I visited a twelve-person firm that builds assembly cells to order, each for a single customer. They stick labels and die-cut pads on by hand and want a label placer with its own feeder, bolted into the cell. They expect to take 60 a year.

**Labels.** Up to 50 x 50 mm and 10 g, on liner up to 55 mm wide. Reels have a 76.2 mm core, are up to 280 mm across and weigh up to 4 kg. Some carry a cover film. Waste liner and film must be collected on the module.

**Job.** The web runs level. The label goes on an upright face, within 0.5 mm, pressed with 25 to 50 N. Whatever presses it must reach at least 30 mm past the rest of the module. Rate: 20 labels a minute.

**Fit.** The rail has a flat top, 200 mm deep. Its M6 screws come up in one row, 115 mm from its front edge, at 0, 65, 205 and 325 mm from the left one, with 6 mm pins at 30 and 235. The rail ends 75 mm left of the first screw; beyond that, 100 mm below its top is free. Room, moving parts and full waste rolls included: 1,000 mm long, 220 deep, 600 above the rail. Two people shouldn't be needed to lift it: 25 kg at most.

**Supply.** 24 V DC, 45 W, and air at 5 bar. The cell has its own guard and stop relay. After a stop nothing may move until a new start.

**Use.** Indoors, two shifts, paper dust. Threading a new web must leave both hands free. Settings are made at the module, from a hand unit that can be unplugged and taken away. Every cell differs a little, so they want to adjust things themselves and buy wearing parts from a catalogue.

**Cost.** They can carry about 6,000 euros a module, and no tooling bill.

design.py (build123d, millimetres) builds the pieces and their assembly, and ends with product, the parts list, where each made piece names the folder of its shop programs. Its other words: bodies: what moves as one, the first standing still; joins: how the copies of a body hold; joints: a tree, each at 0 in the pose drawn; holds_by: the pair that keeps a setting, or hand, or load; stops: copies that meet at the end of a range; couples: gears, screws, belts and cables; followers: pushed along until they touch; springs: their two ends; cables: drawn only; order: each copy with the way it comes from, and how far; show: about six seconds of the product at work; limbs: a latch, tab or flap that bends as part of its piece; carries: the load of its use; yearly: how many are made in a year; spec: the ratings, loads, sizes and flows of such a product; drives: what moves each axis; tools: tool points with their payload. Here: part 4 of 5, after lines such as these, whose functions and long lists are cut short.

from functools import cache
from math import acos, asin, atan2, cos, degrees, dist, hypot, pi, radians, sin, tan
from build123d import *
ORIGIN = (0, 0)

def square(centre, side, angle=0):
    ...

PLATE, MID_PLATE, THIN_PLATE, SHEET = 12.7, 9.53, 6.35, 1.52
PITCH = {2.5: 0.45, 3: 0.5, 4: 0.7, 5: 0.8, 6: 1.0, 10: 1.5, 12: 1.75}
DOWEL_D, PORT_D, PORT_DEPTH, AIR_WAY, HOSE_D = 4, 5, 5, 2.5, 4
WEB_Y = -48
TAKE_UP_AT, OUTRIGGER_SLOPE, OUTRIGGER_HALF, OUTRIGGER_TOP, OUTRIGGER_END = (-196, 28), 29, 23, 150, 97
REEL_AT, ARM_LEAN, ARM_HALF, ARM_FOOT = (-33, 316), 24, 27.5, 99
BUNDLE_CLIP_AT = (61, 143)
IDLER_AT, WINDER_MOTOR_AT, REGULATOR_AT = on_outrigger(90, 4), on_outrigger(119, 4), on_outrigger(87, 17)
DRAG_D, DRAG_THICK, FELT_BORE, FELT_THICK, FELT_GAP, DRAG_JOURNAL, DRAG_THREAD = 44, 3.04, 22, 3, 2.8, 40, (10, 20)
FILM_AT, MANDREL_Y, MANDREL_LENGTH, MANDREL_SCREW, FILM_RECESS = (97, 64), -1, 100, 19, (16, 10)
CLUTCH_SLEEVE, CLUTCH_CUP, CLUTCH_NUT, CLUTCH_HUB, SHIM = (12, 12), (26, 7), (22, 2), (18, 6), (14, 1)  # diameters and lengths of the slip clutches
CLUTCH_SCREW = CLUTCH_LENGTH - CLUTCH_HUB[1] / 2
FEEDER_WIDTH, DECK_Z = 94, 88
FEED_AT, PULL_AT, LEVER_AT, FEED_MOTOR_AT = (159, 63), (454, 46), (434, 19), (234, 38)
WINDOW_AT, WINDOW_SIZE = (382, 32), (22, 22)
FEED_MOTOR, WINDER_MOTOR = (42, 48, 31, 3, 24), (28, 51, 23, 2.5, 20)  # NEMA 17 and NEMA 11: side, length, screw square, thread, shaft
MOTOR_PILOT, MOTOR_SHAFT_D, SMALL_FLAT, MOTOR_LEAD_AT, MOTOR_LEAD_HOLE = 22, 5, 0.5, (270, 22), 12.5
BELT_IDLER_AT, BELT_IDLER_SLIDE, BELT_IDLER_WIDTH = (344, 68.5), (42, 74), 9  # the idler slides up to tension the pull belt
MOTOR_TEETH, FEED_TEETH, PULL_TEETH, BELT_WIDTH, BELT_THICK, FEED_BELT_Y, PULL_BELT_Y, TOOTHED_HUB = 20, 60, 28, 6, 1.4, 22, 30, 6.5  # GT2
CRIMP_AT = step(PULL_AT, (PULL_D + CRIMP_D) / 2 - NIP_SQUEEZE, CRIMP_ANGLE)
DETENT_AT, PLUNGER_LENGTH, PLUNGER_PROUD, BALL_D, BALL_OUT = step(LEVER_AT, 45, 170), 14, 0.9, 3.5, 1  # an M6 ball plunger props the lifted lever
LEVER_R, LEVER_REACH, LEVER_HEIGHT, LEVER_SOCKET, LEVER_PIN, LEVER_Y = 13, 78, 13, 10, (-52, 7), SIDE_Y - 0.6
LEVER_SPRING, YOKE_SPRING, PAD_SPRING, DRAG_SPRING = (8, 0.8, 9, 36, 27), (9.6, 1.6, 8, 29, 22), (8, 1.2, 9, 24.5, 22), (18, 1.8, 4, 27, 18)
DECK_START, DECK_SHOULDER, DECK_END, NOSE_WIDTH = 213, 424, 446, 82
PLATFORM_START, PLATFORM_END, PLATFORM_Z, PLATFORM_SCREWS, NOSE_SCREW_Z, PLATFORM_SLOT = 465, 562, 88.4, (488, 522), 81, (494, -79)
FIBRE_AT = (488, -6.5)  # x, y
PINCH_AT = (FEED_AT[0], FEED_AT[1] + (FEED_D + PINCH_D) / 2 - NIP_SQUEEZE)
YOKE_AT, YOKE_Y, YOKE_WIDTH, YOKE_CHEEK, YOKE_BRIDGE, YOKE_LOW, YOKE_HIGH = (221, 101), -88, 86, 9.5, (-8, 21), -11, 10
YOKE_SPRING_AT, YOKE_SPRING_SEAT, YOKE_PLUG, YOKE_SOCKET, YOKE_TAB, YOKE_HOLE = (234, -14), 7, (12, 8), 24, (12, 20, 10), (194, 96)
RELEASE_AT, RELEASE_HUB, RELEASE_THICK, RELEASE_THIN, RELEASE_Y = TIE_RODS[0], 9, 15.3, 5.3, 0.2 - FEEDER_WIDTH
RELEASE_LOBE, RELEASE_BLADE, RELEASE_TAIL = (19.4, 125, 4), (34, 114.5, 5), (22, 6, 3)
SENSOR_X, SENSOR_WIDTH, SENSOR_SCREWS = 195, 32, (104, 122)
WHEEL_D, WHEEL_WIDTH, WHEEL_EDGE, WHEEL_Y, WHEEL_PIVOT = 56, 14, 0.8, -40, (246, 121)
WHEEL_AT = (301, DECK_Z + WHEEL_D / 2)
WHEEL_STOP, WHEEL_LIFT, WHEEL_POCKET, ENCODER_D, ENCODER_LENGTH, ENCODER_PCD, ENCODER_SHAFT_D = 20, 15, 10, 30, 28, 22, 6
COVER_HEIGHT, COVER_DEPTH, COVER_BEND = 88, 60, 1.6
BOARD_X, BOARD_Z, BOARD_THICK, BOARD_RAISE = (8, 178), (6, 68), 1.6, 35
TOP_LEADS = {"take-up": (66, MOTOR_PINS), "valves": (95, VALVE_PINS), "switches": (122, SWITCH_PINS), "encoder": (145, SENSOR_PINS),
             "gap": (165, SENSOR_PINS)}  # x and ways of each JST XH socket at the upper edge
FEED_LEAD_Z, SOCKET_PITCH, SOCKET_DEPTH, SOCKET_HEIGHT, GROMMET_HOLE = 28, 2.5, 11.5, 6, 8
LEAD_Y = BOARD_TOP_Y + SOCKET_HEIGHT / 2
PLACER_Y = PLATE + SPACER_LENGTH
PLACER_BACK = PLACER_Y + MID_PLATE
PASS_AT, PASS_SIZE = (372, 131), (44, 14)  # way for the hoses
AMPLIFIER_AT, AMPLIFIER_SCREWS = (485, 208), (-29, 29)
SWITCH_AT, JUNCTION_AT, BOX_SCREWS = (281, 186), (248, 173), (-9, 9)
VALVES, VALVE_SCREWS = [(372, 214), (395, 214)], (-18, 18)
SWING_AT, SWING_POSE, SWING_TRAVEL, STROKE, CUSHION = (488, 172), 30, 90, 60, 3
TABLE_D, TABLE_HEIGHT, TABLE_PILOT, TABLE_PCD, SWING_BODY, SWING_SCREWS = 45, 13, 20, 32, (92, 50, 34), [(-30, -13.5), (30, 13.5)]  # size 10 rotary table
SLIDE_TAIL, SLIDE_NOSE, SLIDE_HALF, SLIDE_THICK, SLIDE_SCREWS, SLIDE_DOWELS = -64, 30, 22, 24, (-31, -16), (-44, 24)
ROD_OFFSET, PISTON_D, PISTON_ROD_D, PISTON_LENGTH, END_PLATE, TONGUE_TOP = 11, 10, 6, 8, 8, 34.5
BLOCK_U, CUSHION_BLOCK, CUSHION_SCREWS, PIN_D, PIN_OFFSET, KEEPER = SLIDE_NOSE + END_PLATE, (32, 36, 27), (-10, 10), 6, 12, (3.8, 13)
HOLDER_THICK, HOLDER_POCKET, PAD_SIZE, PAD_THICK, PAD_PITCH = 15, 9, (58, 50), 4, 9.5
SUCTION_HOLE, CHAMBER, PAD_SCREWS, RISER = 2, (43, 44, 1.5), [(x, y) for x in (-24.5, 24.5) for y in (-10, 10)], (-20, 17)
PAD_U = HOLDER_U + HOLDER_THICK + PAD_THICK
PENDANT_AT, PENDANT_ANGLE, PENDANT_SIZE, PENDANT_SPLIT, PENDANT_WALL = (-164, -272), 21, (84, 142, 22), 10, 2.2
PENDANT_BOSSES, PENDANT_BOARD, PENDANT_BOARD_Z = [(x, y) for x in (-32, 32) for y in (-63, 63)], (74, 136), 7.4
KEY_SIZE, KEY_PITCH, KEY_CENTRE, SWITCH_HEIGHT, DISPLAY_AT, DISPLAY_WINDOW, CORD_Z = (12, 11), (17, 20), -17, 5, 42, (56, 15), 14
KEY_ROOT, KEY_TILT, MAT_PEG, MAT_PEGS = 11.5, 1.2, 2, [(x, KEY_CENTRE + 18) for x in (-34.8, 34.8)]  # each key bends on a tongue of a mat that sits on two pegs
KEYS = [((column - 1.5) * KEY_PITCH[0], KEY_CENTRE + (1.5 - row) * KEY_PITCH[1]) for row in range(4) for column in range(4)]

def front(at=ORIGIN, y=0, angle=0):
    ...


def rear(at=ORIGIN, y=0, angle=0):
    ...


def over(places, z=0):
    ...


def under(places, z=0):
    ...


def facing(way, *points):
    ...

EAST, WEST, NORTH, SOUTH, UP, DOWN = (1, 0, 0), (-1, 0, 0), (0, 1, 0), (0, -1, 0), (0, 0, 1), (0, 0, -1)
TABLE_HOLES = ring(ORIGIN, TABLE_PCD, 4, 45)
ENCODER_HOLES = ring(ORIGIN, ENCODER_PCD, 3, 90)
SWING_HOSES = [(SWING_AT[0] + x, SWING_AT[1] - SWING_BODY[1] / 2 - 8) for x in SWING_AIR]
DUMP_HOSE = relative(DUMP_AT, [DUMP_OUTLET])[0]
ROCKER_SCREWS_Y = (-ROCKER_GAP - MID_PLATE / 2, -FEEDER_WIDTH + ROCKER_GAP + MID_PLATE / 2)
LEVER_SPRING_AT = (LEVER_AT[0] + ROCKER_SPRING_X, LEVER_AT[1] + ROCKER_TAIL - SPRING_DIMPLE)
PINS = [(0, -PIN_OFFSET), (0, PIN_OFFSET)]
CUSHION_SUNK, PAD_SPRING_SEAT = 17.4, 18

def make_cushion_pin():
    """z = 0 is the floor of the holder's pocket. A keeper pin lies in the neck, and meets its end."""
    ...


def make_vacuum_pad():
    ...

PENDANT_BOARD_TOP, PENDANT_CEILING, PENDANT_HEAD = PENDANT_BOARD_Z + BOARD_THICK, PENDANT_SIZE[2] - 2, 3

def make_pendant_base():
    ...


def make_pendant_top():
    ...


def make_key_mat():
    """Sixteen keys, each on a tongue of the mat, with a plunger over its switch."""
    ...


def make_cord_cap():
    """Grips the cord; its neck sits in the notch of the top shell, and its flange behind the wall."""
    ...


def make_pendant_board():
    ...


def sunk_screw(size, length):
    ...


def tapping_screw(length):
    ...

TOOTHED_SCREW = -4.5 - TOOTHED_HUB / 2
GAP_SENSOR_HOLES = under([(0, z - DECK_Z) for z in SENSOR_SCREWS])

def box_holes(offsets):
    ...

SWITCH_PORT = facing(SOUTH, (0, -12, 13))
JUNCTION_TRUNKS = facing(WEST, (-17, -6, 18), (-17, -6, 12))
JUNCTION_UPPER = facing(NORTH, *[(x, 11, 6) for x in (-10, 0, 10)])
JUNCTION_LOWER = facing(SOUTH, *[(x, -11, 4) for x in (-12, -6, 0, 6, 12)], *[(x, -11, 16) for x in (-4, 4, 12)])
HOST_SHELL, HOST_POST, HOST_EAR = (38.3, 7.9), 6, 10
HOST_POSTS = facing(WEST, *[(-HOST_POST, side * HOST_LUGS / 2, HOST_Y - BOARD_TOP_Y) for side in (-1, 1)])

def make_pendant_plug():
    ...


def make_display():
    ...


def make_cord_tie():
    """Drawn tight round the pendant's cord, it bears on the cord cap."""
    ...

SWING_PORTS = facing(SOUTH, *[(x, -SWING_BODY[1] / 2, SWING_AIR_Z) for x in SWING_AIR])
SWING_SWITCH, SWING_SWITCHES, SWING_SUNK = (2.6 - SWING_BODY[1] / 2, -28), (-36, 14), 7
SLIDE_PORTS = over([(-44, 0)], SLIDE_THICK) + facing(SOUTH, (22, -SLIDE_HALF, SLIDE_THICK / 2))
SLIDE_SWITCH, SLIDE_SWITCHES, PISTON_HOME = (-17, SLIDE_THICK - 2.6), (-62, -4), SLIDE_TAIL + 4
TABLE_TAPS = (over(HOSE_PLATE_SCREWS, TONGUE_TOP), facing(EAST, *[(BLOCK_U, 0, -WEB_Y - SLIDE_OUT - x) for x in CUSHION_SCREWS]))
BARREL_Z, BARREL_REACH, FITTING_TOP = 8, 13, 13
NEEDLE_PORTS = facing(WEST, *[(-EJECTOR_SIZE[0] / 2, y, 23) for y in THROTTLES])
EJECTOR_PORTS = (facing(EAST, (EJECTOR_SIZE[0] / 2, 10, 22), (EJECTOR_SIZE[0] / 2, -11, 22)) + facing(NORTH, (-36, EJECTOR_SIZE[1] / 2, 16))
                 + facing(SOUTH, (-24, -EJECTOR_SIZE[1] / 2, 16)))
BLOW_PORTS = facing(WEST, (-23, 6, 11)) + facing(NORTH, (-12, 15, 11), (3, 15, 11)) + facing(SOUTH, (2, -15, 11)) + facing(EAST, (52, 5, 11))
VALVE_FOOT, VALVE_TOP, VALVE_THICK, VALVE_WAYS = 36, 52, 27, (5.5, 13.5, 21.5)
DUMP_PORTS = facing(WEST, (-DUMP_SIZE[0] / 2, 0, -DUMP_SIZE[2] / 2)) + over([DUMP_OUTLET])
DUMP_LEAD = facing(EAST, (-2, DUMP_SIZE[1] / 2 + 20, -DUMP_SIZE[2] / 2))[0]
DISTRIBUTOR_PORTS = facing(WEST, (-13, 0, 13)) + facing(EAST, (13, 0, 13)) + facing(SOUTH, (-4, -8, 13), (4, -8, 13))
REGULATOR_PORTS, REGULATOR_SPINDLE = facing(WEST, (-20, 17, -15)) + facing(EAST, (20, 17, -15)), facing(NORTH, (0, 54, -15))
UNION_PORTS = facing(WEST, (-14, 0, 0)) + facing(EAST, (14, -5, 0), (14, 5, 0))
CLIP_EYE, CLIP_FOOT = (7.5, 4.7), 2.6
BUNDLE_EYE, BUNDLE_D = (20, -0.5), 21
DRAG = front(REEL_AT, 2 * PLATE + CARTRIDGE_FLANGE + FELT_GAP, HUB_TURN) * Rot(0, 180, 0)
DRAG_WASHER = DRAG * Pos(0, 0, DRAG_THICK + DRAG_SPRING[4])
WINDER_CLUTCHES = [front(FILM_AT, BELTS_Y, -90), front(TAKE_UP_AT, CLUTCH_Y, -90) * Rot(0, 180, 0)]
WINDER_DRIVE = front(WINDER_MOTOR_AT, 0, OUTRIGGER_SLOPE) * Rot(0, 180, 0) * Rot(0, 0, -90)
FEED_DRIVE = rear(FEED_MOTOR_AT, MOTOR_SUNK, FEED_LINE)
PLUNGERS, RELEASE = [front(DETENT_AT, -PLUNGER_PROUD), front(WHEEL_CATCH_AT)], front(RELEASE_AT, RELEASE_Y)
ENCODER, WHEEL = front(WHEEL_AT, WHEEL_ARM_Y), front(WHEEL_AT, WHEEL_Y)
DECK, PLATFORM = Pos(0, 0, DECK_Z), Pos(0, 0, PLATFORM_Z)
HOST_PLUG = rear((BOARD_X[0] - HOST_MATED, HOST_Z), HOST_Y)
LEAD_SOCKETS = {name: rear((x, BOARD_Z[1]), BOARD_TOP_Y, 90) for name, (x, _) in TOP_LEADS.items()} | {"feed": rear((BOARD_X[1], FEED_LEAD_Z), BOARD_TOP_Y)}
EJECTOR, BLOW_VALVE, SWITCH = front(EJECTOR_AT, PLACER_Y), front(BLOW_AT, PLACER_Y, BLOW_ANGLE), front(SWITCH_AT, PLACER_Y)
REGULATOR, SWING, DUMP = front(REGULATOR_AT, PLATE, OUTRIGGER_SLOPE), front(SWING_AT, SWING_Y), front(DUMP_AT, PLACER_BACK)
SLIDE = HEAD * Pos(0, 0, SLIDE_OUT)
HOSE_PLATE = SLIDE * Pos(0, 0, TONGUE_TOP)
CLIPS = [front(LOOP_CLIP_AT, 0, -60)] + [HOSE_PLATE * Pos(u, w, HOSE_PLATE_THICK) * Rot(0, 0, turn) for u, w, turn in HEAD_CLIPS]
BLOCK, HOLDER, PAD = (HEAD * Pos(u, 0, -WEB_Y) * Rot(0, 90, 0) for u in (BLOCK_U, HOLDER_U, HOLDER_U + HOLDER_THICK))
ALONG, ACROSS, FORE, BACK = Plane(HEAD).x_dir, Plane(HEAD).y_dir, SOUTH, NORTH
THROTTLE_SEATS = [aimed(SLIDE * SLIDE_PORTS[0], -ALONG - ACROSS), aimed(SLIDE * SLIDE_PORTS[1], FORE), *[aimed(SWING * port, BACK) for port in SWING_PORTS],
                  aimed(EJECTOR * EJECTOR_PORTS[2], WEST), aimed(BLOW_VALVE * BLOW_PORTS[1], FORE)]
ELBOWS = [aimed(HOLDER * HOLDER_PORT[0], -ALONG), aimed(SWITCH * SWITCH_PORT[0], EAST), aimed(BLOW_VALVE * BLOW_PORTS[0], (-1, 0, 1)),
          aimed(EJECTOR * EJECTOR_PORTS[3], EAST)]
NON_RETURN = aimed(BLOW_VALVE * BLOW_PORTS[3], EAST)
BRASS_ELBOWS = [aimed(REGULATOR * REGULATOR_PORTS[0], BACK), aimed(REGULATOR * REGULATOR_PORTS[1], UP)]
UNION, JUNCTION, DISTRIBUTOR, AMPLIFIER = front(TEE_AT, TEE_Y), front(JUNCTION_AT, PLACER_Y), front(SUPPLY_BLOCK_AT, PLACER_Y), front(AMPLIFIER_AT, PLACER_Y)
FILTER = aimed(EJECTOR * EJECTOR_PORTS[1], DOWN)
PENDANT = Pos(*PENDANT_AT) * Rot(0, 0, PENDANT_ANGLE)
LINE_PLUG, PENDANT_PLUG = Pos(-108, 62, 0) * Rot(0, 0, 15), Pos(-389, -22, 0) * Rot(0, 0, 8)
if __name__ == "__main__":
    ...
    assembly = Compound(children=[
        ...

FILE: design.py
        *[HOLDER * place * shape for shape in [make_cushion_pin()] for place in over(PINS, HOLDER_POCKET)],  # Cushion pin
        PAD * make_vacuum_pad(),  # Vacuum pad-1
        *[PAD * place * sunk_screw(3, 10) for place in over(PAD_SCREWS, PAD_THICK)],  # Pad screw

        PENDANT * make_pendant_base(),  # Pendant base-1
        PENDANT * make_pendant_top(),  # Pendant top-1
        PENDANT * make_key_mat(),  # Key mat-1
        PENDANT * make_cord_cap(),  # Cord cap-1
        PENDANT * Pos(0, PENDANT_SIZE[1] / 2 - PENDANT_WALL - 1.7, CORD_Z) * Rot(90, 0, 0) * make_cord_tie(),  # Cord tie-1
        PENDANT * Pos(0, 0, PENDANT_BOARD_Z) * make_pendant_board(),  # Pendant board-1
        PENDANT * Pos(0, DISPLAY_AT, PENDANT_BOARD_TOP) * make_display(),  # Display-1
        *[PENDANT * place * tapping_screw(13) for place in under(PENDANT_BOSSES, PENDANT_HEAD)],  # Pendant screw
        PENDANT_PLUG * make_pendant_plug(),  # Pendant plug-1
    ])


def made(name, material, finish, **more):
    return {name: {"folder": name.lower().replace(" ", "_").replace("-", "_"), "material": material, "finish": finish, **more}}


def bought(names, what, finish=None, grams=None, **more):
    more |= {key: value for key, value in (("finish", finish), ("grams", grams)) if value}
    return {name: {"bought": what, **more} for name in names.split(", ")}


def screws(names, standard):
    return bought(names, standard, "stainless steel")


def threads(places, size, depth, male=False):
    return [{"male": male, "d": size, "pitch": PITCH[size], "from": tuple(place.position), "to": tuple((place * Pos(0, 0, -depth)).position)} for place in places]


def ports(places):
    return threads(places, PORT_D, PORT_DEPTH)


def copies(name, *numbers):
    """The copies with these numbers, or the first of each name in a list."""
    return [f"{name}-{k}" for k in numbers] if numbers else [f"{each}-1" for each in name.split(", ")]


def all_of(name, count, first=1):
    return copies(name, *range(first, first + count))


def spot(place, x=0, y=0, z=0):
    return tuple((place * Pos(x, y, z)).position)


def hinge(name, carrier, moves, at, axis=NORTH, y=WEB_Y, **more):
    return {"name": name, "type": "hinge", "on": carrier, "moves": moves, "at": (at[0], y, at[1]), "axis": axis, **more}


def put(names, way=None, travel=40):
    names = copies(names) if isinstance(names, str) else names
    return {"put": names, "from": tuple(way), "travel": travel} if way else {"put": names}


def group(name, way, travel, *steps):
    return [{"group": name, "steps": list(steps)}, put(["@" + name], way, travel)]


def out_of(place):
    return Plane(place).z_dir


def above(place):
    return Plane(place).y_dir


def bearing(name, number, way, travel=40):
    return put(copies(f"{name} bearing", number) + copies(f"{name} race", number), way, travel)


def belt(name):
    return {"put": [name], "in_place": "wound"}


def winder(number):
    names = "Winder shaft", "Mandrel set screw", "Clutch shim", "Winder clutch", "Clutch sleeve", "Clutch set screw", "Winder set screw"
    return [f"{name}-{number}" for name in names] + copies("Cartridge spacer", number + 1) + all_of("Cartridge race", 2, 2 * number + 1)


def clutch(number, pulley):
    """The pulley is set on the clutch's sleeve, and the clutch on the winder's shaft."""
    parts = put([f"Winder clutch-{number}", f"Clutch sleeve-{number}"]), put(pulley, -out_of(WINDER_CLUTCHES[number - 1]), 15), put([f"Winder set screw-{number}"], EAST, 20)
    return [put([f"Clutch shim-{number}"], BACK), *group(f"clutch {number}", BACK, 40, *parts), put([f"Clutch set screw-{number}"], EAST, 12)]


def throttle(number):
    return put(copies("Throttle", number) + copies("Throttle knob", number), out_of(THROTTLE_SEATS[number - 1]), 8)


def cartridge(number, shaft):
    """Both bearings are pressed on the shaft by their inner rings."""
    return group(f"cartridge {number}", BACK, 160, put([shaft]), bearing("Cartridge", 2 * number, BACK, 70), put(copies("Cartridge spacer", number), BACK, 70),
                 put(copies("Cartridge", number), BACK, 70), bearing("Cartridge", 2 * number - 1, BACK, 70)) + [put(all_of("Cartridge screw", 3, 3 * number - 2), BACK)]


def roller(number, way, *more):
    return group(f"roller {number}", way, 80, put(copies("Roller core", number)), bearing("Roller", 2 * number - 1, -Vector(way)), put(copies("Roller spacer", number), way, 60),
                 bearing("Roller", 2 * number, way), *more) + [put(copies("Roller screw", number), way)]


ALUMINIUM, SHEET_ALUMINIUM, STAINLESS, ACETAL, STEEL = "aluminium 6061-T6", "aluminium 5052-H32", "stainless steel 303", "acetal (POM)", "steel C45"
SHEET_STEEL, WEAR_PLATE = "mild steel S235", "stainless steel 304"  # the web is drawn over it all day, and paper wears aluminium away
CLEAR, BLACK, BEIGE, WHITE, DARK = "aluminium", "#141417 anodised aluminium", "#b5b08f rubber", "#ecebe6 plastic", "#17171b plastic"
SWING_UNIT = "pneumatic rotary actuator (air cylinder with rack and pinion) with shock absorbers, size 10, 90 degrees, 0.9 N m at 5 bar"
CLUTCH = "adjustable friction slip clutch, 0.02 to 0.3 N m, bore 8, with "
PLUNGER_UNIT, IDLER_UNIT = "ball plunger M6 x 14, strong spring, 19 to 28 N", "GT2 idler pulley on ball bearings, 20 teeth, bore 5"
STUB = threads(over([ORIGIN]), PORT_D, 4, male=True)
CLUTCH_THREAD = threads(facing(NORTH, (0, CLUTCH_HUB[0] / 2, CLUTCH_SCREW)), 3, 5)
WINDOW_TOP = WINDOW_AT[1] + WINDOW_SIZE[1] / 2 - DOWEL_D / 2 - LEVER_AT[1]
LEVER_LIFT = round(degrees(asin(WINDOW_TOP / hypot(*LEVER_PIN)) - asin(LEVER_PIN[1] / hypot(*LEVER_PIN))), 1)
YOKE_LIFT = round(degrees(asin((YOKE_AT[1] - DECK_Z) / hypot(YOKE_BRIDGE[1], YOKE_LOW)) - atan2(-YOKE_LOW, YOKE_BRIDGE[1])), 1)
DECK_CORNER = (DECK_START - RELEASE_AT[0], DECK_Z - RELEASE_AT[1])
RELEASE_TURN = round(RELEASE_BLADE[1] - degrees(atan2(DECK_CORNER[1], DECK_CORNER[0]) + asin(RELEASE_BLADE[2] / hypot(*DECK_CORNER))), 1)
PICK_DROP, PICK_CUSHION = SWING_AT[1] - PAD_U - PLATFORM_Z, 1.8
BOARD_SOCKETS = all_of("Lead socket", 2) + all_of("Motor socket", 2) + copies("Trunk socket, Valve socket")


# Hoses and leads. A station is a point on the frame, or (body, point, direction). Between its clips a run hangs free, and its stations show how.
def leaving(port, body="frame", sunk=0):
    return body, spot(port, z=-sunk), tuple(out_of(port))


def entering(port, body="frame", sunk=0):
    return body, spot(port, z=-sunk), tuple(-out_of(port))


def passing(point, way, body="frame"):
    return body, tuple(point), tuple(way)


def riding(body, place, *point):
    return body, spot(place, *point), None


def port(place, way, *point):
    return place * facing(way, point)[0]


def barrel(elbow):
    return port(elbow, EAST, BARREL_REACH, 0, BARREL_Z)


def cable(d, *stations, finish="black rubber"):
    """Where a station has no direction, the cable runs as its neighbours lead it."""
    stations = [each if isinstance(each[0], str) else ("frame", each, None) for each in stations]
    points = [Vector(each[1]) for each in stations]
    legs = [(b - a).normalized() for a, b in zip(points, points[1:])]
    leads = [before + after for before, after in zip(legs[:1] + legs, legs + legs[-1:])]
    return {"d": d, "finish": finish, "through": [[body, point, tuple(Vector(way or lead).normalized())] for (body, point, way), lead in zip(stations, leads)]}


def slot(across, up, way):
    """Through the placer plate's slot."""
    return [passing((PASS_AT[0] + across, y, PASS_AT[1] + up), way) for y in (PLACER_Y, PLACER_BACK)[::way[1]]]


def bundled(y, up):
    return passing((BUNDLE_CLIP_AT[0], y - BUNDLE_EYE[1], BUNDLE_CLIP_AT[1] + BUNDLE_EYE[0] + up), EAST)


def clipped(number, sense, body):
    return [passing(spot(CLIPS[number], end * sense, *CLIP_EYE), Plane(CLIPS[number]).x_dir * sense, body) for end in (-5, 5)]


def valve_port(valve, way):
    return port(rear(VALVES[valve], PLACER_BACK), NORTH, 0, VALVE_FOOT, VALVE_WAYS[way])


def valve_lead(valve):
    return port(rear(VALVES[valve], PLACER_BACK), UP, 0, -42, VALVE_THICK - 5)


def to_swing(number):
    """Through the placer plate, into one of the swing's throttles."""
    x, z = SWING_HOSES[number]
    return [passing((x, PLACER_BACK, z), SOUTH), entering(barrel(THROTTLE_SEATS[2 + number]))]


def from_board(name):
    """From the plug on the controller, and out through the cover's grommet."""
    return [leaving(port(LEAD_SOCKETS[name], EAST, 2, 0, SOCKET_HEIGHT / 2)), passing((TOP_LEADS[name][0], LEAD_Y, COVER_HEIGHT + 4), UP)]


def to_junction(way, y, z):
    """Along the placer plate, and up into the junction box."""
    x = spot(JUNCTION * JUNCTION_LOWER[way])[0]
    return [passing((335, y, z), WEST), passing((x + 22, y, z), WEST), entering(JUNCTION * JUNCTION_LOWER[way])]


HOSES = [
    cable(6, (-150, 4, 208), (-105, 3, 186), (-64, 0, 175), (-13, -2, 167), bundled(-2, 3), entering(UNION * UNION_PORTS[0], sunk=6)),
    cable(4, leaving(UNION * UNION_PORTS[2], sunk=6), (136, 6, 174), entering(barrel(ELBOWS[2]))),
    cable(6, leaving(UNION * UNION_PORTS[1], sunk=6), (142, 6, 157), (162, 30, 153), (196, 48, 156), (262, 48, 169), entering(DUMP * DUMP_PORTS[0], sunk=6)),
    cable(6, leaving(DUMP * DUMP_PORTS[1], sunk=6), passing((DUMP_HOSE[0], PLACER_Y + 4, DUMP_HOSE[1]), SOUTH), passing((360, 10, DUMP_HOSE[1]), EAST),
          entering(DISTRIBUTOR * DISTRIBUTOR_PORTS[0])),
    cable(4, leaving(barrel(NON_RETURN)), (231, 12, 192), (252, 10, 214), (264, 10, 240), (284, 10, 256), entering(barrel(THROTTLE_SEATS[4]))),
    cable(4, leaving(DISTRIBUTOR * DISTRIBUTOR_PORTS[1]), (432, 15, 180), (438.5, 11, 200), (441, 4, 222), entering(port(EJECTOR * EJECTOR_PORTS[0], UP, 0, 0, FITTING_TOP))),
    cable(4, leaving(barrel(ELBOWS[3])), (365, -3, 174), (345, -2, 157), (318, 6, 162), entering(barrel(ELBOWS[1]))),
    cable(4, leaving(DISTRIBUTOR * DISTRIBUTOR_PORTS[3]), (397, 10, 143), *slot(16, 3, NORTH), entering(valve_port(1, 1))),
    cable(4, leaving(DISTRIBUTOR * DISTRIBUTOR_PORTS[2]), (388, 9, 143), *slot(5, 3, NORTH), (355, 58, 134), (170, 62, 134), (20, 60, 126), (-110, 62, 100), (-146, 60, 88),
          entering(barrel(BRASS_ELBOWS[0]))),
    cable(4, leaving(barrel(BRASS_ELBOWS[1])), (-149, 16, 170), (-187, 8, 208), (-195, 6, 236), (-178, 6, 255), (-150, 6, 256), (-112, 6, 240), (-73, 6, 210), (-33, 6, 176),
          (10, 4, 159), bundled(3, -5), (86, -3, 155), (112, -3, 151), (185, 10, 138), (268, 13, 134), (335, 7, 130), *slot(-16, 3, NORTH), (364, 52, 150), entering(valve_port(0, 1))),
    cable(4, leaving(valve_port(1, 0)), (412, 44, 156), (450, 52, 146), (486, 52, 140), *to_swing(0)),
    cable(4, leaving(valve_port(1, 2)), (412, 58, 150), (460, 60, 138), (506, 56, 138), *to_swing(1)),
    cable(4, leaving(valve_port(0, 0)), (370, 50, 147), *slot(-5, 3, SOUTH), (365, -4, 139), (355, -34, 154), (355, -60, 186), (378, -72, 204),
          riding("head", SLIDE, -76, -24, 33), entering(barrel(THROTTLE_SEATS[0]), "head")),
    cable(4, leaving(valve_port(0, 2)), (374, 57, 146), *slot(10, -3, SOUTH), (392, 4, 131), (412, -6, 129), *clipped(0, 1, "frame"), (442, -20, 94), (447, -60, 104), (459, -86, 106),
          (484, -91, 103), riding("head", SLIDE, 42, -38, 57), entering(barrel(THROTTLE_SEATS[1]), "head")),
    cable(4, leaving(port(FILTER, EAST, 27, 0, 13)), (412, -12, 152), (416, -40, 120), (444, -84, 97), (468, -95, 82), (492, -95, 76), (514, -94, 86), (524, -88, 106),
          riding("ram", HOSE_PLATE, 48, -21, 12), *clipped(3, 1, "ram"), riding("ram", HOSE_PLATE, 2, -13, 8), riding("ram", HOSE_PLATE, -20, 8, 8), *clipped(1, 1, "ram"),
          *clipped(2, 1, "ram"), entering(barrel(ELBOWS[0]), "pad")),
]
LEADS = [
    *[cable(5, leaving(port(HOST_PLUG, WEST, -52, side, 0)), entering(port(LINE_PLUG, EAST, 16, 0.8 * side, 9))) for side in (-7, 7)],
    cable(3, leaving(port(LEAD_SOCKETS["feed"], EAST, 2, 0, SOCKET_HEIGHT / 2)), (252, 48, 22), passing((MOTOR_LEAD_AT[0], PLATE, MOTOR_LEAD_AT[1]), SOUTH),
          passing((MOTOR_LEAD_AT[0], 0, MOTOR_LEAD_AT[1]), SOUTH), (271, -21, 24), entering(port(FEED_DRIVE, EAST, 26, 0, -42.5))),
    cable(3, *from_board("take-up"), (48, 50, 110), (-14, 46, 92), (-44, 24, 74), (-58, -10, 66), (-70, -38, 65), entering(port(WINDER_DRIVE, EAST, 19, 0, -45.5))),
    cable(4, *from_board("valves"), (106, 40, 128), (140, 18, 143), (196, 4, 144), entering(JUNCTION * JUNCTION_TRUNKS[0])),
    cable(4, *from_board("switches"), (128, 42, 122), (156, 20, 141), (204, 15, 146), entering(JUNCTION * JUNCTION_TRUNKS[1])),
    cable(3, *from_board("encoder"), (152, 38, 120), (176, 16, 134), (226, -8, 140), (262, -24, 138), entering(ENCODER * Rot(0, 0, 135) * facing(EAST, (ENCODER_D / 2, 0, 18))[0], "wheel arm")),
    cable(3, *from_board("gap"), (163, 38, 110), (160, 8, 118), entering(port(front((SENSOR_X, DECK_Z)), WEST, -SENSOR_WIDTH / 2, 38, 9))),
    cable(3, leaving(port(BLOW_VALVE, SOUTH, 47, -4, 6)), entering(JUNCTION * JUNCTION_UPPER[0])),
    cable(3, leaving(port(EJECTOR, WEST, -3, 72, 22)), (342, 10, 286), (330, 20, 262), (284, 21, 244), (254, 20, 212), entering(JUNCTION * JUNCTION_UPPER[1])),
    cable(3, leaving(port(SWITCH, NORTH, -4, 12, 6)), passing((267.5, 19.4, 207.5), WEST), passing((258, 19.4, 198), DOWN), entering(JUNCTION * JUNCTION_UPPER[2])),
    cable(3, leaving(port(AMPLIFIER, WEST, -38, -2, 4)), (435, 21.5, 192), (428, 22, 166), (400, 22, 153), *to_junction(4, 22, 150.5)),
    cable(3, leaving(valve_lead(0)), (371, 70, 243), (362, 70, 190), (352, 60, 146), *slot(-18, -3, SOUTH), *to_junction(0, 14.5, 128)),
    cable(3, leaving(valve_lead(1)), (393, 70, 243), (383, 70, 195), (372, 66, 141), *slot(-9, -3, SOUTH), *to_junction(1, 15, 139)),
    cable(3, leaving(DUMP * DUMP_LEAD), (346, 56, 202), (358, 65, 184), (376, 70, 150), (386, 56, 130), *slot(16, -3, SOUTH), (372, 3, 134), *to_junction(7, 5, 132)),
    cable(2.2, leaving(port(SWING, WEST, SWING_SWITCHES[0], *SWING_SWITCH)), passing(spot(SWING, -46, *SWING_SWITCH), WEST), (400, 22, 148), *to_junction(2, 19, 144)),
    cable(2.2, leaving(port(SWING, WEST, SWING_SWITCHES[1], *SWING_SWITCH)), passing(spot(SWING, -6, SWING_SWITCH[0] - 6, SWING_SWITCH[1]), (-3, 0, -1)), (440, 21, 143),
          (400, 22.5, 144), *to_junction(3, 21, 148)),
    cable(2.2, leaving(port(SLIDE, EAST, SLIDE_SWITCHES[0] + 22, *SLIDE_SWITCH), "head"), riding("head", SLIDE, -29, SLIDE_SWITCH[0], 28), riding("head", SLIDE, -26, -32, 32),
          riding("head", SLIDE, -46, -39, 24), (393, -34, 171), (377, -13, 164), *to_junction(5, -1, 146)),
    cable(2.2, leaving(port(SLIDE, WEST, SLIDE_SWITCHES[1], *SLIDE_SWITCH), "head"), riding("head", SLIDE, -15, SLIDE_SWITCH[0], 28), riding("head", SLIDE, -20, -34, 32),
          riding("head", SLIDE, -44, -42, 25), (394, -40, 172), (376, -18, 162), *to_junction(6, -5, 150)),
    cable(2.2, leaving(port(PLATFORM * Pos(*FIBRE_AT), WEST, -11, 0, 5)), (460, -6, 106), (464, -4, 132), (496, -3, 141), (528, 0, 141), (540, 19, 151), (541, 20, 186),
          (539, 17, 200), entering(port(AMPLIFIER, EAST, 38, 2, 10))),
    cable(4, leaving(port(PENDANT, NORTH, 0, PENDANT_SIZE[1] / 2 + 14, CORD_Z), sunk=22.5), leaving(port(PENDANT, NORTH, 0, PENDANT_SIZE[1] / 2 + 14, CORD_Z)), (-214, -150, 4),
          (-232, -120, 3), (-258, -106, 3), (-308, -99, 3), (-346, -93, 3), (-357, -70, 3), (-354, -35, 3), (-357, 2, 3), (-380, 12, 4), entering(port(PENDANT_PLUG, NORTH, 0, 0, 4))),
]

# Rails, all from the host through the line plug and the DB-25:
#   24 V logic, fuse F1 of 1 A: gap sensor, encoder, fibre amplifier, vacuum switch, four end switches, and the converter.
#   24 V power, fuse F2 of 2.5 A: both stepper drivers and seven solenoids. It comes through the host's stop relay, and A1 senses it.
#   5 V, 0.5 A from the converter U1: the processor module, the output register U2, the drivers' logic, and the pendant through the RJ45 socket.
# Feed motor, 1.5 A a phase: DRV8825 driver A2, "feed" lead. Take-up motor, 0.67 A: driver A3, "take-up" lead. Their holding current is the only brake.
# Swing valve and slide valve (two coils each), ejector, blow valve and dump valve, 65 mA a coil: transistors Q1 to Q7, "valves" trunk to the junction box.
# End switches, vacuum switch and fibre amplifier: inputs of A1, "switches" trunk to the junction box. Encoder and gap sensor: inputs of A1, each by its own lead.
# Stop: the motors lose their current, both 5/3 valves shut in their centres and hold the head where it is, and the dump valve vents their supply.
#   A1 then clears its outputs, and nothing moves again until a new start; the dump valve lets the air back in slowly.
# Air, 5 bar: supply hose, Y union, blow valve, and through the dump valve the distributor; from there the ejector, the swing valve, and through the regulator
#   the slide valve. The non-return elbow keeps the blow valve's exhaust from spoiling the vacuum.
#   The regulator is set to 2 bar, 31 N. The pad spring takes that within 1.8 of its 3 mm. The full 78 N tilt the swing table with 2.1 N m, of 2.4 that it bears.
# Pick: the pad stops on the platform's lands, 0.6 above the ridges and 0.4 above the blade, and the vacuum switch tells when it has the label.
# Web: off the reel's right side, under the pinch roller, through the gap sensor, under the wheel, round the blade, behind the return rod and between its collars,
#   round the pull roller, down the chute, and on to the top of the far winder; as that roll grows, the idler keeps the liner off the take-up motor.
#   A cover film runs from the reel round the guide pin to the near winder.

product = {
    "name": "Label placer with feeder",
    "yearly": 60,
    "pieces": {
        **made("Main plate", ALUMINIUM, CLEAR), **made("Outrigger", ALUMINIUM, CLEAR), **made("Reel arm", ALUMINIUM, CLEAR), **made("Placer plate", ALUMINIUM, CLEAR),
        **made("Placer spacer", ALUMINIUM, CLEAR), **made("Rating plate", SHEET_ALUMINIUM, CLEAR), **made("Rear cover", SHEET_STEEL, "zinc steel"),
        **made("Lead plate", SHEET_STEEL, "zinc steel"),
        **made("Guide pin", "stainless steel 420", "stainless steel"), **made("Controller board", "FR4", "green"), **made("Cartridge", ALUMINIUM, CLEAR),
        **made("Reel shaft", STAINLESS, "stainless steel"), **made("Reel hub", ACETAL, DARK), **made("Reel flange", "PC", "clear"), **made("Reel collar", ALUMINIUM, CLEAR),
        **made("Drag plate", "stainless steel 304", "stainless steel"), **made("Drag felt", "felt", "grey felt"), **made("Drag spring", "spring steel", "steel"),
        **made("Cartridge spacer", ALUMINIUM, CLEAR), **made("Take-up pulley", ALUMINIUM, CLEAR), **made("Winder shaft", STAINLESS, "stainless steel"),
        **made("Film mandrel", ALUMINIUM, BLACK), **made("Liner mandrel", ALUMINIUM, BLACK), **made("Clasp", "spring steel", "blackened steel", flexible=True),
        **made("Film clip", "spring steel", "blackened steel", flexible=True), **made("Clip anchor", ALUMINIUM, CLEAR), **made("Winder pulley", ALUMINIUM, CLEAR),
        **made("Motor pulley", ALUMINIUM, CLEAR), **made("Drive pulley", ALUMINIUM, CLEAR), **made("Feed shaft", STAINLESS, "stainless steel"),
        **made("Feed drum", ALUMINIUM, CLEAR), **made("Feed tyre", "rubber NBR", BEIGE), **made("Pinch tyre", "rubber NBR", BEIGE),
        **made("Pull tyre", "rubber NBR", "black rubber"), **made("Idler post", STAINLESS, "stainless steel"), **made("Guide collar", STAINLESS, "stainless steel"),
        **made("Chute floor", WEAR_PLATE, "stainless steel"), **made("Chute roof", WEAR_PLATE, "stainless steel"),
        **made("Pull roller", STEEL, "blackened steel"), **made("Crimp roller", STAINLESS, "stainless steel"), **made("Rear rocker", ALUMINIUM, BLACK),
        **made("Front rocker", ALUMINIUM, BLACK), **made("Lever shaft", STAINLESS, "stainless steel"), **made("Lever", ALUMINIUM, "#2a52f0 paint"),
        **made("Lever spring", "spring steel", "steel"), **made("Yoke spring", "spring steel", "steel"), **made("Pad spring", "spring steel", "steel"),
        **made("Spring block", ALUMINIUM, BLACK), **made("Side plate", ALUMINIUM, CLEAR), **made("Tie rod", STAINLESS, "stainless steel"), **made("Deck", WEAR_PLATE, "stainless steel"),
        **made("Pale plate", SHEET_ALUMINIUM, "white paint"), **made("Web guide", WEAR_PLATE, "stainless steel"), **made("Peel blade", "stainless steel 420", "stainless steel"),
        **made("Platform", ALUMINIUM, "#9a9a98 paint"), **made("Nose rail", ALUMINIUM, CLEAR), **made("End lip", ALUMINIUM, "#8d8278 anodised aluminium"),
        **made("Yoke", ALUMINIUM, CLEAR), **made("Yoke tab", ALUMINIUM, CLEAR), **made("Yoke shaft", STEEL, "blackened steel"),
        **made("Release lever", ACETAL, "#b4b5b8 plastic"), **made("Roller spacer", STAINLESS, "stainless steel"), **made("Idler spacer", ALUMINIUM, CLEAR),
        **made("Roller axle", STEEL, "blackened steel"), **made("Roller core", ALUMINIUM, CLEAR), **made("Wheel arm", ALUMINIUM, BLACK),
        **made("Measuring wheel", ALUMINIUM, CLEAR), **made("Swing hub", ALUMINIUM, CLEAR), **made("Slide bracket", ALUMINIUM, CLEAR),
        **made("Hose plate", SHEET_ALUMINIUM, CLEAR), **made("Cushion block", ACETAL, "#39443a plastic"), **made("Cushion pin", STAINLESS, "stainless steel"),
        **made("Pad holder", ALUMINIUM, CLEAR), **made("Vacuum pad", ACETAL, WHITE), **made("Pendant base", "PA12", DARK), **made("Pendant top", "PA12", DARK),
        **made("Key mat", "PA12", WHITE), **made("Cord cap", "PA12", "#c9c6b4 plastic"), **made("Pendant board", "FR4", "green"),

        **screws("Take-up motor screw", "ISO4762 M2.5x16"), **bought("Guide screw", "ISO4762 M3x12", "blackened steel"), **screws("Plug screw", "ISO4762 M3x16"),
        **screws("Feed motor screw", "ISO4762 M3x8"), **screws("Dump valve screw", "ISO4762 M3x30"),
        **bought("Fibre screw", "ISO4762 M3x16", "blackened steel"), **screws("Tab screw, Blow valve screw", "ISO4762 M3x25"), **screws("Valve screw", "ISO4762 M3x35"),
        **bought("Lip screw, Cushion screw", "ISO4762 M4x16", "blackened steel"), **screws("Frame screw", "ISO4762 M4x20"), **screws("Slide screw", "ISO4762 M4x25"),
        **screws("Guide pin screw, Arm screw", "ISO4762 M5x20"), **screws("Collar screw", "ISO4762 M5x25"), **screws("Placer screw", "ISO4762 M5x30"),
        **screws("Swing screw", "ISO4762 M5x35"), **screws("Hub screw", "ISO4762 M5x12"), **screws("Outrigger bolt", "ISO4762 M5x65"),
        **screws("Rating screw, Bundle screw, Clip screw", "ISO7380 M3x6"), **screws("Anchor screw, Board screw, Hose plate screw, Loop screw", "ISO7380 M3x8"),
        **screws("Lead plate screw", "ISO7380 M3x5"), **bought("Clinch nut", "CLINCH M3"),
        **screws("Flange screw, Chute screw", "ISO7380 M3x10"), **screws("Box screw", "ISO7380 M3x16"), **screws("Cover screw", "ISO7380 M4x8"), **screws("Regulator screw", "ISO7380 M4x10"),
        **bought("Rail screw", "ISO7380 M4x14", "blackened steel"), **screws("Ejector screw", "ISO7380 M4x40"), **screws("Roller screw", "ISO7380 M5x8"),
        **screws("Pinch axle screw", "ISO7380 M5x16"), **screws("Idler axle screw, Belt idler screw", "ISO7380 M5x35"), **screws("Belt idler nut", "ISO4032 M5"),
        **screws("Drag nut", "ISO7040 M10"), **screws("Drag washer", "ISO7089 M10"), **bought("Clutch shim", "shim ring DIN 988, 8 x 14 x 1", "steel", 0.8, material="spring steel"),
        **screws("Blade screw, Pad screw", "ISO10642 M3x10"), **screws("Cartridge screw", "ISO10642 M3x12"), **screws("Encoder screw", "ISO10642 M3x14"),
        **screws("Block screw", "ISO10642 M3x16"), **screws("Side screw", "ISO10642 M4x16"), **bought("Pendant screw", "TAPPING 2.9x13"),
        **bought("Guide set screw", "ISO4026 M3x3"), **bought("Motor set screw", "ISO4026 M3x4"), **bought("Clutch set screw", "ISO4026 M3x5"),
        **bought("Drive set screw", "ISO4026 M3x8"), **bought("Winder set screw", "ISO4026 M3x10"),
        **bought("Twin set screw, Pulley set screw, Rocker set screw", "ISO4026 M4x5"), **bought("Drum set screw, Lever set screw", "ISO4026 M4x8"),
        **bought("Wheel set screw", "ISO4026 M4x10"), **bought("Hub set screw", "ISO4026 M5x8"), **bought("Mandrel set screw", "ISO4026 M5x12"), **bought("Spring plug", "ISO4026 M12x8"),
        **bought("Keeper pin", "grooved pin ISO 8740, 3 x 30", "steel", 1.6, material="free-cutting steel 11SMnPb30"),
        **bought("Deck dowel, Platform dowel, Swing dowel, Head dowel", "ISO2338 4x12"), **bought("Lever pin, Wheel stop", "ISO2338 4x16"),
        **bought("Diamond pin", "diamond dowel pin, hardened and ground, shank 4 m6 x 7, head 3.96 h6 x 5", "stainless steel", 1, material="stainless steel 420"),
        **bought("Placer dowel", "ISO2338 6x28"), **bought("Return rod", "ISO2338 10x95"),
        **bought("Yoke clip", "DIN6799 6"),
        **bought("Ball plunger", PLUNGER_UNIT, "blackened steel", 2, threads=threads(over([ORIGIN]), 6, PLUNGER_LENGTH, male=True)), **bought("Plunger ball", PLUNGER_UNIT, "steel", 0.2),
        **bought("Pivot screw", "shoulder screw ISO 7379, 6 x 10, M5", "stainless steel", 6, material="stainless steel 304", threads=threads(over([ORIGIN], -10), 5, 9, male=True)),
        **bought("Board post", "hexagon standoff M3 x 35, male and female", "brass", 7, material="brass C360",
                 threads=threads(over([ORIGIN]), 3, 6, male=True) + threads(over([ORIGIN], BOARD_RAISE), 3, 10)),

        **bought("Cover post", "hexagon standoff M4 x 60, male and female", "zinc steel", 17, material="free-cutting steel 11SMnPb30",
                 threads=threads(over([ORIGIN]), 4, 6, male=True) + threads(over([ORIGIN], COVER_DEPTH), 4, 10)),
        **bought("Cartridge bearing, Cartridge race", "BEARING 6801"), **bought("Feed bearing, Feed race", "BEARING 608"), **bought("Pull bearing, Pull race", "BEARING 698"),
        **bought("Crimp bearing, Crimp race", "BEARING 685"), **bought("Roller bearing, Roller race", "BEARING 688"),
        **bought("Lever bush", "flanged plain bush 8 x 10 x 10", "bronze", 3, material="sintered bronze"),
        **bought("Yoke bush", "plain bush 8 x 12 x 20", "bronze", 9, material="sintered bronze"),

        **bought("Feed motor", "stepper motor NEMA 17, 48 long, 24 V 1.5 A, 0.45 N m", "black paint", 360, threads=threads(over(square(ORIGIN, FEED_MOTOR[2])), 3, 5)),
        **bought("Feed rotor", "stepper motor NEMA 17, 48 long, 24 V 1.5 A, 0.45 N m", "steel", 11),
        **bought("Take-up motor", "stepper motor NEMA 11, 51 long, 24 V 0.67 A, 0.12 N m", "black paint", 185, threads=threads(over(square(ORIGIN, WINDER_MOTOR[2])), 2.5, 5)),
        **bought("Take-up rotor", "stepper motor NEMA 11, 51 long, 24 V 0.67 A, 0.12 N m", "steel", 11),
        **bought("Twin pulley", "GT2 twin pulley, 20 teeth, bore 5", CLEAR, 9, material=ALUMINIUM, threads=threads(facing(NORTH, (0, 8, TOOTHED_SCREW)), 4, 5.5)),
        **bought("Feed pulley", "GT2 pulley, 60 teeth, bore 8", CLEAR, 36, material=ALUMINIUM, threads=threads(facing(NORTH, (0, 12.5, TOOTHED_SCREW)), 4, 8.5)),
        **bought("Pull clutch", CLUTCH + "GT2 pulley of 28 teeth", "steel", 14, threads=CLUTCH_THREAD), **bought("Pull pulley", CLUTCH + "GT2 pulley of 28 teeth", "steel", 32),
        **bought("Winder clutch", CLUTCH + "sleeve of 12", "steel", 14, threads=CLUTCH_THREAD), **bought("Clutch sleeve", CLUTCH + "sleeve of 12", "steel", 30),
        **bought("Belt idler", IDLER_UNIT, CLEAR, 4), **bought("Idler race", IDLER_UNIT, "steel", 2),
        **bought("Feed belt", "toothed belt GT2 240 x 6", "black rubber", 2, material="rubber"), **bought("Pull belt", "toothed belt GT2 494 x 6", "black rubber", 4, material="rubber"),
        **bought("Film belt", "round belt 2 mm, polyurethane, 205 long", "red rubber", 1, material="TPU"),
        **bought("Take-up belt", "round belt 2.5 mm, polyurethane, 315 long", "red rubber", 3, material="TPU"),
        **bought("Encoder", "incremental encoder 30 mm, 1000 lines, 24 V 1 W", DARK, 55, threads=threads(under(ENCODER_HOLES), 3, 6.5)),
        **bought("Encoder shaft", "incremental encoder 30 mm, 1000 lines, 24 V 1 W", "steel", 10),
        **bought("Gap sensor", "capacitive label fork sensor, 24 V 1 W", "#2b2b2e plastic", 130, threads=threads(GAP_SENSOR_HOLES, 4, 10)),
        **bought("Fibre head", "angled-view optical fibre head", DARK, 5), **bought("Fibre lens", "angled-view optical fibre head", "steel", 4),
        **bought("Fibre amplifier", "fibre amplifier, 24 V 1 W", DARK, 45, threads=threads(box_holes(AMPLIFIER_SCREWS), 3, 8)),
        **bought("Vacuum switch", "vacuum switch, 24 V 1 W", WHITE, 40, threads=threads(box_holes(BOX_SCREWS), 3, 8) + ports(SWITCH_PORT)),
        **bought("Junction box", "passive junction box for valves and switches, 24 V 2 A", DARK, 35, threads=threads(box_holes(BOX_SCREWS), 3, 8)),
        **bought("End switch", "magnetic end switch 4 mm with groove clip, 24 V", DARK, 3),
        **bought("Host socket", "D-sub socket, 25 ways, right angle, with M3 posts, 5 A", "zinc steel", 14, threads=threads(HOST_POSTS, 3, HOST_POST)),
        **bought("Host plug", "D-sub plug with hood, 25 ways, 5 A", DARK, 45),
        **bought("Line plug", "line plug to the host, 6 ways, 5 A", WHITE, 12), **bought("Pendant socket", "RJ45 socket, upright", DARK, 4),
        **bought("Pendant plug", "RJ45 plug", "clear", 2), **bought("Display", "character display 16 x 1, 5 V 0.1 W", "#aeb0ee plastic", 20),
        **bought("Lead socket", "JST XH socket, 4 ways, side entry, 3 A", WHITE, 0.7), **bought("Lead plug", "JST XH plug, 4 ways, 3 A", WHITE, 0.4),
        **bought("Motor socket", "JST XH socket, 5 ways, side entry, 3 A", WHITE, 0.9), **bought("Motor plug", "JST XH plug, 5 ways, 3 A", WHITE, 0.5),
        **bought("Trunk socket", "JST XH socket, 8 ways, side entry, 3 A", WHITE, 1.3), **bought("Trunk plug", "JST XH plug, 8 ways, 3 A", WHITE, 0.8),
        **bought("Valve socket", "JST XH socket, 9 ways, side entry, 3 A", WHITE, 1.5), **bought("Valve plug", "JST XH plug, 9 ways, 3 A", WHITE, 0.9),
        **bought("Grommet", "grommet for a hole of 8, bore 4.5", "#d8d8d2 rubber", 0.5, material="rubber"), **bought("Cord tie", "cable tie 2.5 mm", WHITE, 0.2, material="PA6"),

        **bought("Swing actuator", SWING_UNIT, CLEAR, 430, threads=ports(SWING_PORTS)),
        **bought("Swing table", SWING_UNIT, CLEAR, 100, threads=threads(over(TABLE_HOLES, TABLE_HEIGHT), 5, 11)),
        **bought("Slide body", "twin-rod air cylinder, bore 10, stroke 60, 78 N at 5 bar", CLEAR, 220, threads=ports(SLIDE_PORTS)),
        **bought("Slide table", "twin-rod air cylinder, bore 10, stroke 60, 78 N at 5 bar", CLEAR, 85, threads=threads(TABLE_TAPS[0], 3, 8) + threads(TABLE_TAPS[1], 4, END_PLATE - 0.5)),
        **bought("Ejector", "vacuum ejector with solenoid valve and silencer, 24 V 1.5 W", "#1b1b20 paint", 380, threads=ports(NEEDLE_PORTS + EJECTOR_PORTS)),
        **bought("Needle valve", "needle valve M5", "nickel", 16, threads=STUB), **bought("Needle knob", "needle valve M5", DARK, 3),
        **bought("Vacuum filter", "vacuum filter M5 to 4 mm hose", WHITE, 10, threads=STUB),
        **bought("Blow valve", "3/2 solenoid valve M5, 24 V 1.5 W", CLEAR, 95, threads=ports(BLOW_PORTS)), **bought("Silencer", "silencer M5", "brass", 6, threads=STUB),
        **bought("Valve", "5/3 solenoid valve, closed centre, with silencers, 4 mm push-in, 24 V 1 W", "#b9bab6 plastic", 90),
        **bought("Dump valve", "3/2 soft-start and dump solenoid valve with silencer, 6 mm push-in, 24 V 1.5 W", CLEAR, 110),
        **bought("Air distributor", "air distributor, 6 mm to three of 4 mm", "brass", 45, threads=threads(box_holes(BOX_SCREWS), 3, 8)),
        **bought("Regulator", "pressure regulator M5, 0.5 to 7 bar", "#d5d5cc paint", 130, threads=ports(REGULATOR_PORTS) + threads(REGULATOR_SPINDLE, 6, 12)),
        **bought("Regulator knob", "pressure regulator M5, 0.5 to 7 bar", "#8b8b86 plastic", 12, threads=threads(over([ORIGIN]), 6, 10, male=True)),
        **bought("Throttle", "one-way throttle, elbow M5 to 4 mm hose", WHITE, 5, threads=STUB), **bought("Throttle knob", "one-way throttle, elbow M5 to 4 mm hose", "brass", 2),
        **bought("Elbow", "push-in elbow M5 to 4 mm hose", WHITE, 3, threads=STUB), **bought("Brass elbow", "brass push-in elbow M5 to 4 mm hose", "brass", 7, threads=STUB),
        **bought("Non-return elbow", "push-in elbow M5 to 4 mm hose, with non-return valve", WHITE, 4, threads=STUB),
        **bought("Brass fitting", "brass push-in fitting M5 to 4 mm hose", "brass", 4, threads=STUB),
        **bought("Y union", "push-in Y union, 6 mm to 6 and 4 mm hose", WHITE, 5), **bought("Hose clip", "hose clip for 4 mm", WHITE, 1, material="PA6"),
        **bought("Bundle clip", "P clip 21 mm", WHITE, 2, material="PA6"),
    },
    "bodies": {
        "frame": ["Main plate-1"],
        "reel": copies("Reel shaft, Reel collar, Collar screw, Drag plate, Drag spring, Drag washer, Drag nut, Cartridge spacer") + all_of("Reel hub", 2) + all_of("Hub set screw", 2)
        + all_of("Reel flange", 2) + all_of("Flange screw", 8) + copies("Cartridge race", 1, 2),
        "film winder": copies("Film mandrel, Film clip, Clip anchor, Winder pulley") + all_of("Anchor screw", 2) + winder(1),
        "liner winder": copies("Liner mandrel, Clasp, Take-up pulley") + winder(2),
        "take-up rotor": copies("Take-up rotor, Motor pulley, Motor set screw"),
        "idler": ["Roller core-2"] + copies("Roller bearing", 3, 4),
        "feed rotor": copies("Feed rotor, Twin pulley, Twin set screw"),
        "feed roller": copies("Feed shaft, Feed drum, Feed tyre, Drum set screw, Feed pulley, Pulley set screw, Drive pulley, Drive set screw") + all_of("Feed race", 2),
        "belt idler": ["Belt idler-1"],
        "pull roller": copies("Pull roller, Pull tyre, Pull pulley, Pull clutch") + ["Clutch set screw-3"] + all_of("Pull race", 2),
        "lever": copies("Lever shaft, Lever, Lever set screw, Lever pin, Rear rocker, Front rocker") + all_of("Rocker set screw", 2) + all_of("Crimp bearing", 2),
        "crimp roller": ["Crimp roller-1"] + all_of("Crimp race", 2),
        "plunger ball": ["Plunger ball-1"],
        "wheel ball": ["Plunger ball-2"],
        "release lever": ["Release lever-1"],
        "yoke": copies("Yoke, Yoke tab, Tab screw, Yoke shaft, Yoke clip, Spring plug, Roller axle, Roller spacer, Roller screw, Pinch axle screw") + copies("Roller race", 1, 2),
        "pinch roller": copies("Roller core, Pinch tyre") + copies("Roller bearing", 1, 2),
        "wheel arm": copies("Wheel arm, Encoder") + all_of("Encoder screw", 3),
        "measuring wheel": copies("Encoder shaft, Measuring wheel, Wheel set screw"),
        "head": copies("Swing table, Swing hub, Slide bracket, Slide body") + all_of("Hub screw", 4) + all_of("Slide screw", 2) + copies("End switch", 3, 4) + all_of("Throttle", 2)
        + all_of("Throttle knob", 2) + all_of("Head dowel", 2) + ["Diamond pin-2"],
        "ram": copies("Slide table, Hose plate, Cushion block") + all_of("Keeper pin", 2) + all_of("Hose plate screw", 2) + all_of("Cushion screw", 2) + all_of("Hose clip", 3, 2) + all_of("Clip screw", 3),
        "pad": copies("Pad holder, Vacuum pad, Elbow") + all_of("Cushion pin", 2) + all_of("Pad screw", 4),
    },
    # Set screws, and the screws of head, rollers and wheel, go in with thread locker.
    "joins": [
        *[[f"Cartridge race-{k}", ("Reel shaft-1", "Winder shaft-1", "Winder shaft-2")[(k - 1) // 2], "press"] for k in range(1, 7)],
        *[[f"Roller bearing-{k}", f"Roller core-{(k + 1) // 2}", "press"] for k in range(1, 5)],
        ["Lever bush-1", "Main plate-1", "press"], ["Lever bush-2", "Side plate-1", "press"], ["Lever pin-1", "Lever-1", "press"],
        *[[f"{name} race-{k}", shaft, "press"] for name, shaft in (("Feed", "Feed shaft-1"), ("Pull", "Pull roller-1"), ("Crimp", "Crimp roller-1")) for k in (1, 2)],
        *[[name, "Main plate-1", "press"] for name in copies("Yoke bush, Return rod, Wheel stop") + all_of("Placer dowel", 2)],
        *[[name, piece, "press"] for kind, count, piece in (("Platform", 2, "Platform-1"), ("Swing", 1, "Placer plate-1"), ("Head", 2, "Slide bracket-1")) for name in all_of(f"{kind} dowel", count)],
        ["Diamond pin-1", "Placer plate-1", "press"], ["Diamond pin-2", "Slide bracket-1", "press"],
        *[[name, "Deck-1", "press"] for name in all_of("Deck dowel", 4)], *[[name, "Deck-1", "glue"] for name in all_of("Pale plate", 2)],
        ["Feed tyre-1", "Feed drum-1", "glue"], ["Pinch tyre-1", "Roller core-1", "glue"], ["Pull tyre-1", "Pull roller-1", "glue"], ["Drag felt-1", "Cartridge-1", "glue"],
        ["Yoke shaft-1", "Yoke-1", "press"], ["Yoke clip-1", "Yoke shaft-1", "snap"],
        ["Reel collar-1", "Reel shaft-1", "clamp"], ["Clasp-1", "Liner mandrel-1", "clamp"],
        *[[name, "Pad holder-1", "press"] for name in all_of("Cushion pin", 2)], *[[name, "Cushion block-1", "press"] for name in all_of("Keeper pin", 2)],
        *[[f"End switch-{k}", "Swing actuator-1" if k < 3 else "Slide body-1", "clamp"] for k in range(1, 5)],
        ["Host socket-1", "Controller board-1", "solder"], ["Pendant socket-1", "Controller board-1", "solder"], ["Display-1", "Pendant board-1", "solder"],
        *[[name, "Controller board-1", "solder"] for name in BOARD_SOCKETS],
        # These plugs hold by their contacts and a friction latch
        *[[name.replace("socket", "plug"), name, "press"] for name in BOARD_SOCKETS],
        *[[name, "Rear cover-1", "press"] for name in all_of("Clinch nut", 2)], *[[name, "Lead plate-1", "snap"] for name in all_of("Grommet", 5)],
    ],
    # Springs shut the two nips, with 14 and 23 N. For threading one plunger props the one open and the cam the other; the wheel lies on the web by its weight, and the second plunger holds it up.
    "joints": [
        hinge("unwind", "frame", "reel", REEL_AT, holds_by=["Drag plate-1", "Drag felt-1"]),
        hinge("feed", "frame", "feed roller", FEED_AT),
        hinge("feed motor", "frame", "feed rotor", FEED_MOTOR_AT, y=0),
        hinge("pull", "frame", "pull roller", PULL_AT),
        hinge("belt idle", "frame", "belt idler", BELT_IDLER_AT, y=PULL_BELT_Y),
        hinge("nip release", "frame", "lever", LEVER_AT, range=[0, LEVER_LIFT], holds_by=["Plunger ball-1", "Rear rocker-1"]),
        {"name": "detent", "type": "slide", "on": "frame", "moves": "plunger ball", "at": spot(PLUNGERS[0]), "axis": NORTH, "range": [0, BALL_OUT]},
        {"name": "wheel detent", "type": "slide", "on": "frame", "moves": "wheel ball", "at": spot(PLUNGERS[1]), "axis": NORTH, "range": [0, BALL_OUT]},
        hinge("crimp", "lever", "crimp roller", CRIMP_AT),
        hinge("pinch release", "frame", "release lever", RELEASE_AT, y=RELEASE_Y + RELEASE_THICK / 2, range=[0, RELEASE_TURN], holds_by=["Release lever-1", "Yoke-1"]),
        hinge("pinch lift", "frame", "yoke", YOKE_AT, y=0, range=[0, YOKE_LIFT]),
        hinge("pinch", "yoke", "pinch roller", PINCH_AT),
        hinge("wheel lift", "frame", "wheel arm", WHEEL_PIVOT, SOUTH, y=-5, range=[0, WHEEL_LIFT], holds_by=["Plunger ball-2", "Wheel arm-1"]),
        hinge("measure", "wheel arm", "measuring wheel", WHEEL_AT, SOUTH, y=-30),
        hinge("film wind", "frame", "film winder", FILM_AT, y=0),
        hinge("idle", "frame", "idler", IDLER_AT, y=-30),
        hinge("take-up", "frame", "liner winder", TAKE_UP_AT, SOUTH, y=0),
        hinge("take-up motor", "frame", "take-up rotor", WINDER_MOTOR_AT, SOUTH, y=0),
        hinge("swing", "frame", "head", SWING_AT, SOUTH, y=PLACER_BACK, range=[SWING_POSE - SWING_TRAVEL, SWING_POSE]),
        {"name": "slide", "type": "slide", "on": "head", "moves": "ram", "at": spot(SLIDE, z=SLIDE_THICK / 2), "axis": tuple(ALONG), "range": [0, STROKE]},
        {"name": "cushion", "type": "slide", "on": "ram", "moves": "pad", "at": spot(BLOCK, z=7), "axis": tuple(-ALONG), "range": [0, CUSHION], "holds_by": "load"},
    ],
    "stops": [
        {"joint": "nip release", "at": 0, "between": ["Crimp roller-1", "Pull tyre-1"]}, {"joint": "nip release", "at": LEVER_LIFT, "between": ["Lever pin-1", "Side plate-1"]},
        *[{"joint": "detent", "at": at, "between": ["Plunger ball-1", "Ball plunger-1"]} for at in (0, BALL_OUT)],
        *[{"joint": "wheel detent", "at": at, "between": ["Plunger ball-2", "Ball plunger-2"]} for at in (0, BALL_OUT)],
        *[{"joint": "pinch release", "at": at, "between": ["Release lever-1", "Deck-1"]} for at in (0, RELEASE_TURN)],
        {"joint": "pinch lift", "at": 0, "between": ["Pinch tyre-1", "Feed tyre-1"]}, {"joint": "pinch lift", "at": YOKE_LIFT, "between": ["Yoke-1", "Deck-1"]},
        {"joint": "wheel lift", "at": 0, "between": ["Measuring wheel-1", "Deck-1"]}, {"joint": "wheel lift", "at": WHEEL_LIFT, "between": ["Wheel arm-1", "Wheel stop-1"]},
        {"joint": "slide", "at": 0, "between": ["Slide table-1", "Slide body-1"]}, {"joint": "slide", "at": STROKE, "between": ["Slide table-1", "Slide body-1"]},
        {"joint": "cushion", "at": 0, "between": ["Cushion pin-1", "Keeper pin-1"]}, {"joint": "cushion", "at": CUSHION, "between": ["Pad holder-1", "Cushion block-1"]},
    ],
    "followers": [{"joint": "pinch lift", "between": ["Yoke-1", "Release lever-1"], "toward": -1}, {"joint": "detent", "between": ["Plunger ball-1", "Rear rocker-1"], "toward": -1},
                  {"joint": "wheel detent", "between": ["Plunger ball-2", "Wheel arm-1"], "toward": -1}],
    # The feed roller alone meters the web. The pull roller is driven 7 % faster, the film winder 7 % or more, and their clutches take up the difference.
    # They are set to 0.2 N m at the pull roller (16 N in the liner), 0.15 at the liner winder, and 0.03 at the film winder, which is half the reel's drag
    "couples": [
        {"follows": "feed motor", "drive": "feed", "between": ["Twin pulley-1", "Feed pulley-1"], "belt": "Feed belt-1"},
        {"follows": "pull", "drive": "feed motor", "between": ["Pull pulley-1", "Twin pulley-1"], "belt": "Pull belt-1"},
        {"follows": "belt idle", "drive": "feed motor", "between": ["Belt idler-1", "Twin pulley-1"], "belt": "Pull belt-1"},
        {"follows": "crimp", "drive": "pull", "between": ["Crimp roller-1", "Pull tyre-1"], "friction": True},
        {"follows": "pinch", "drive": "feed", "between": ["Pinch tyre-1", "Feed tyre-1"], "friction": True},
        {"follows": "film wind", "drive": "feed", "between": ["Winder pulley-1", "Drive pulley-1"], "belt": "Film belt-1"},
        {"follows": "take-up motor", "drive": "take-up", "between": ["Motor pulley-1", "Take-up pulley-1"], "belt": "Take-up belt-1"},
    ],
    "limbs": [{"name": f"key {number}", "of": "Key mat-1", "box": [(x - KEY_SIZE[0] / 2 - 0.5, y - KEY_SIZE[1] / 2 - 0.5, PENDANT_SPLIT), (x + KEY_SIZE[0] / 2 + 0.5, y + KEY_ROOT, 30)],
               "at": spot(PENDANT, x, y + KEY_ROOT, PENDANT_CEILING - 0.5), "axis": tuple(Plane(PENDANT).x_dir), "range": [0, KEY_TILT]} for number, (x, y) in enumerate(KEYS, 1)],
    "springs": [
        {"copy": "Lever spring-1", "from": ["lever", (LEVER_SPRING_AT[0], ROCKER_SCREWS_Y[1], LEVER_SPRING_AT[1])],
         "to": ["frame", (LEVER_SPRING_AT[0], ROCKER_SCREWS_Y[1], LEVER_SPRING_AT[1] + LEVER_SPRING[4])]},
        {"copy": "Yoke spring-1", "from": ["frame", (*YOKE_SPRING_AT, DECK_Z - YOKE_SPRING_SEAT)], "to": ["yoke", (*YOKE_SPRING_AT, DECK_Z - YOKE_SPRING_SEAT + YOKE_SPRING[4])]},
        {"copy": "Drag spring-1", "from": ["reel", spot(DRAG, z=DRAG_THICK)], "to": ["reel", spot(DRAG_WASHER)]},
        {"copy": "Pad spring-1", "from": ["ram", spot(BLOCK, z=CUSHION_BLOCK[2] - PAD_SPRING_SEAT)], "to": ["pad", spot(BLOCK, z=CUSHION_BLOCK[2] - PAD_SPRING_SEAT + PAD_SPRING[4])]},
    ],
    "drives": [
        {"joint": "feed", "by": ["Feed motor-1", "Feed rotor-1"], "rated": 1.0, "peak": 1.3, "speed": 460},
        {"joint": "take-up", "by": ["Take-up motor-1", "Take-up rotor-1"], "rated": 0.15, "peak": 0.15, "speed": 520},
        {"joint": "swing", "by": ["Swing actuator-1", "Swing table-1"], "rated": 0.9, "peak": 1.05, "speed": 300},
        {"joint": "slide", "by": ["Slide body-1", "Slide table-1"], "rated": 78, "peak": 94, "speed": 300},
    ],
    "tools": [{"on": "Vacuum pad-1", "at": spot(PAD, z=PAD_THICK), "payload_kg": 0.01}],
    "cables": HOSES + LEADS,
    "order": [
        put("Main plate"),
        *cartridge(2, "Winder shaft-1"), put("Film mandrel", FORE, 60), put("Mandrel set screw", EAST, 30),
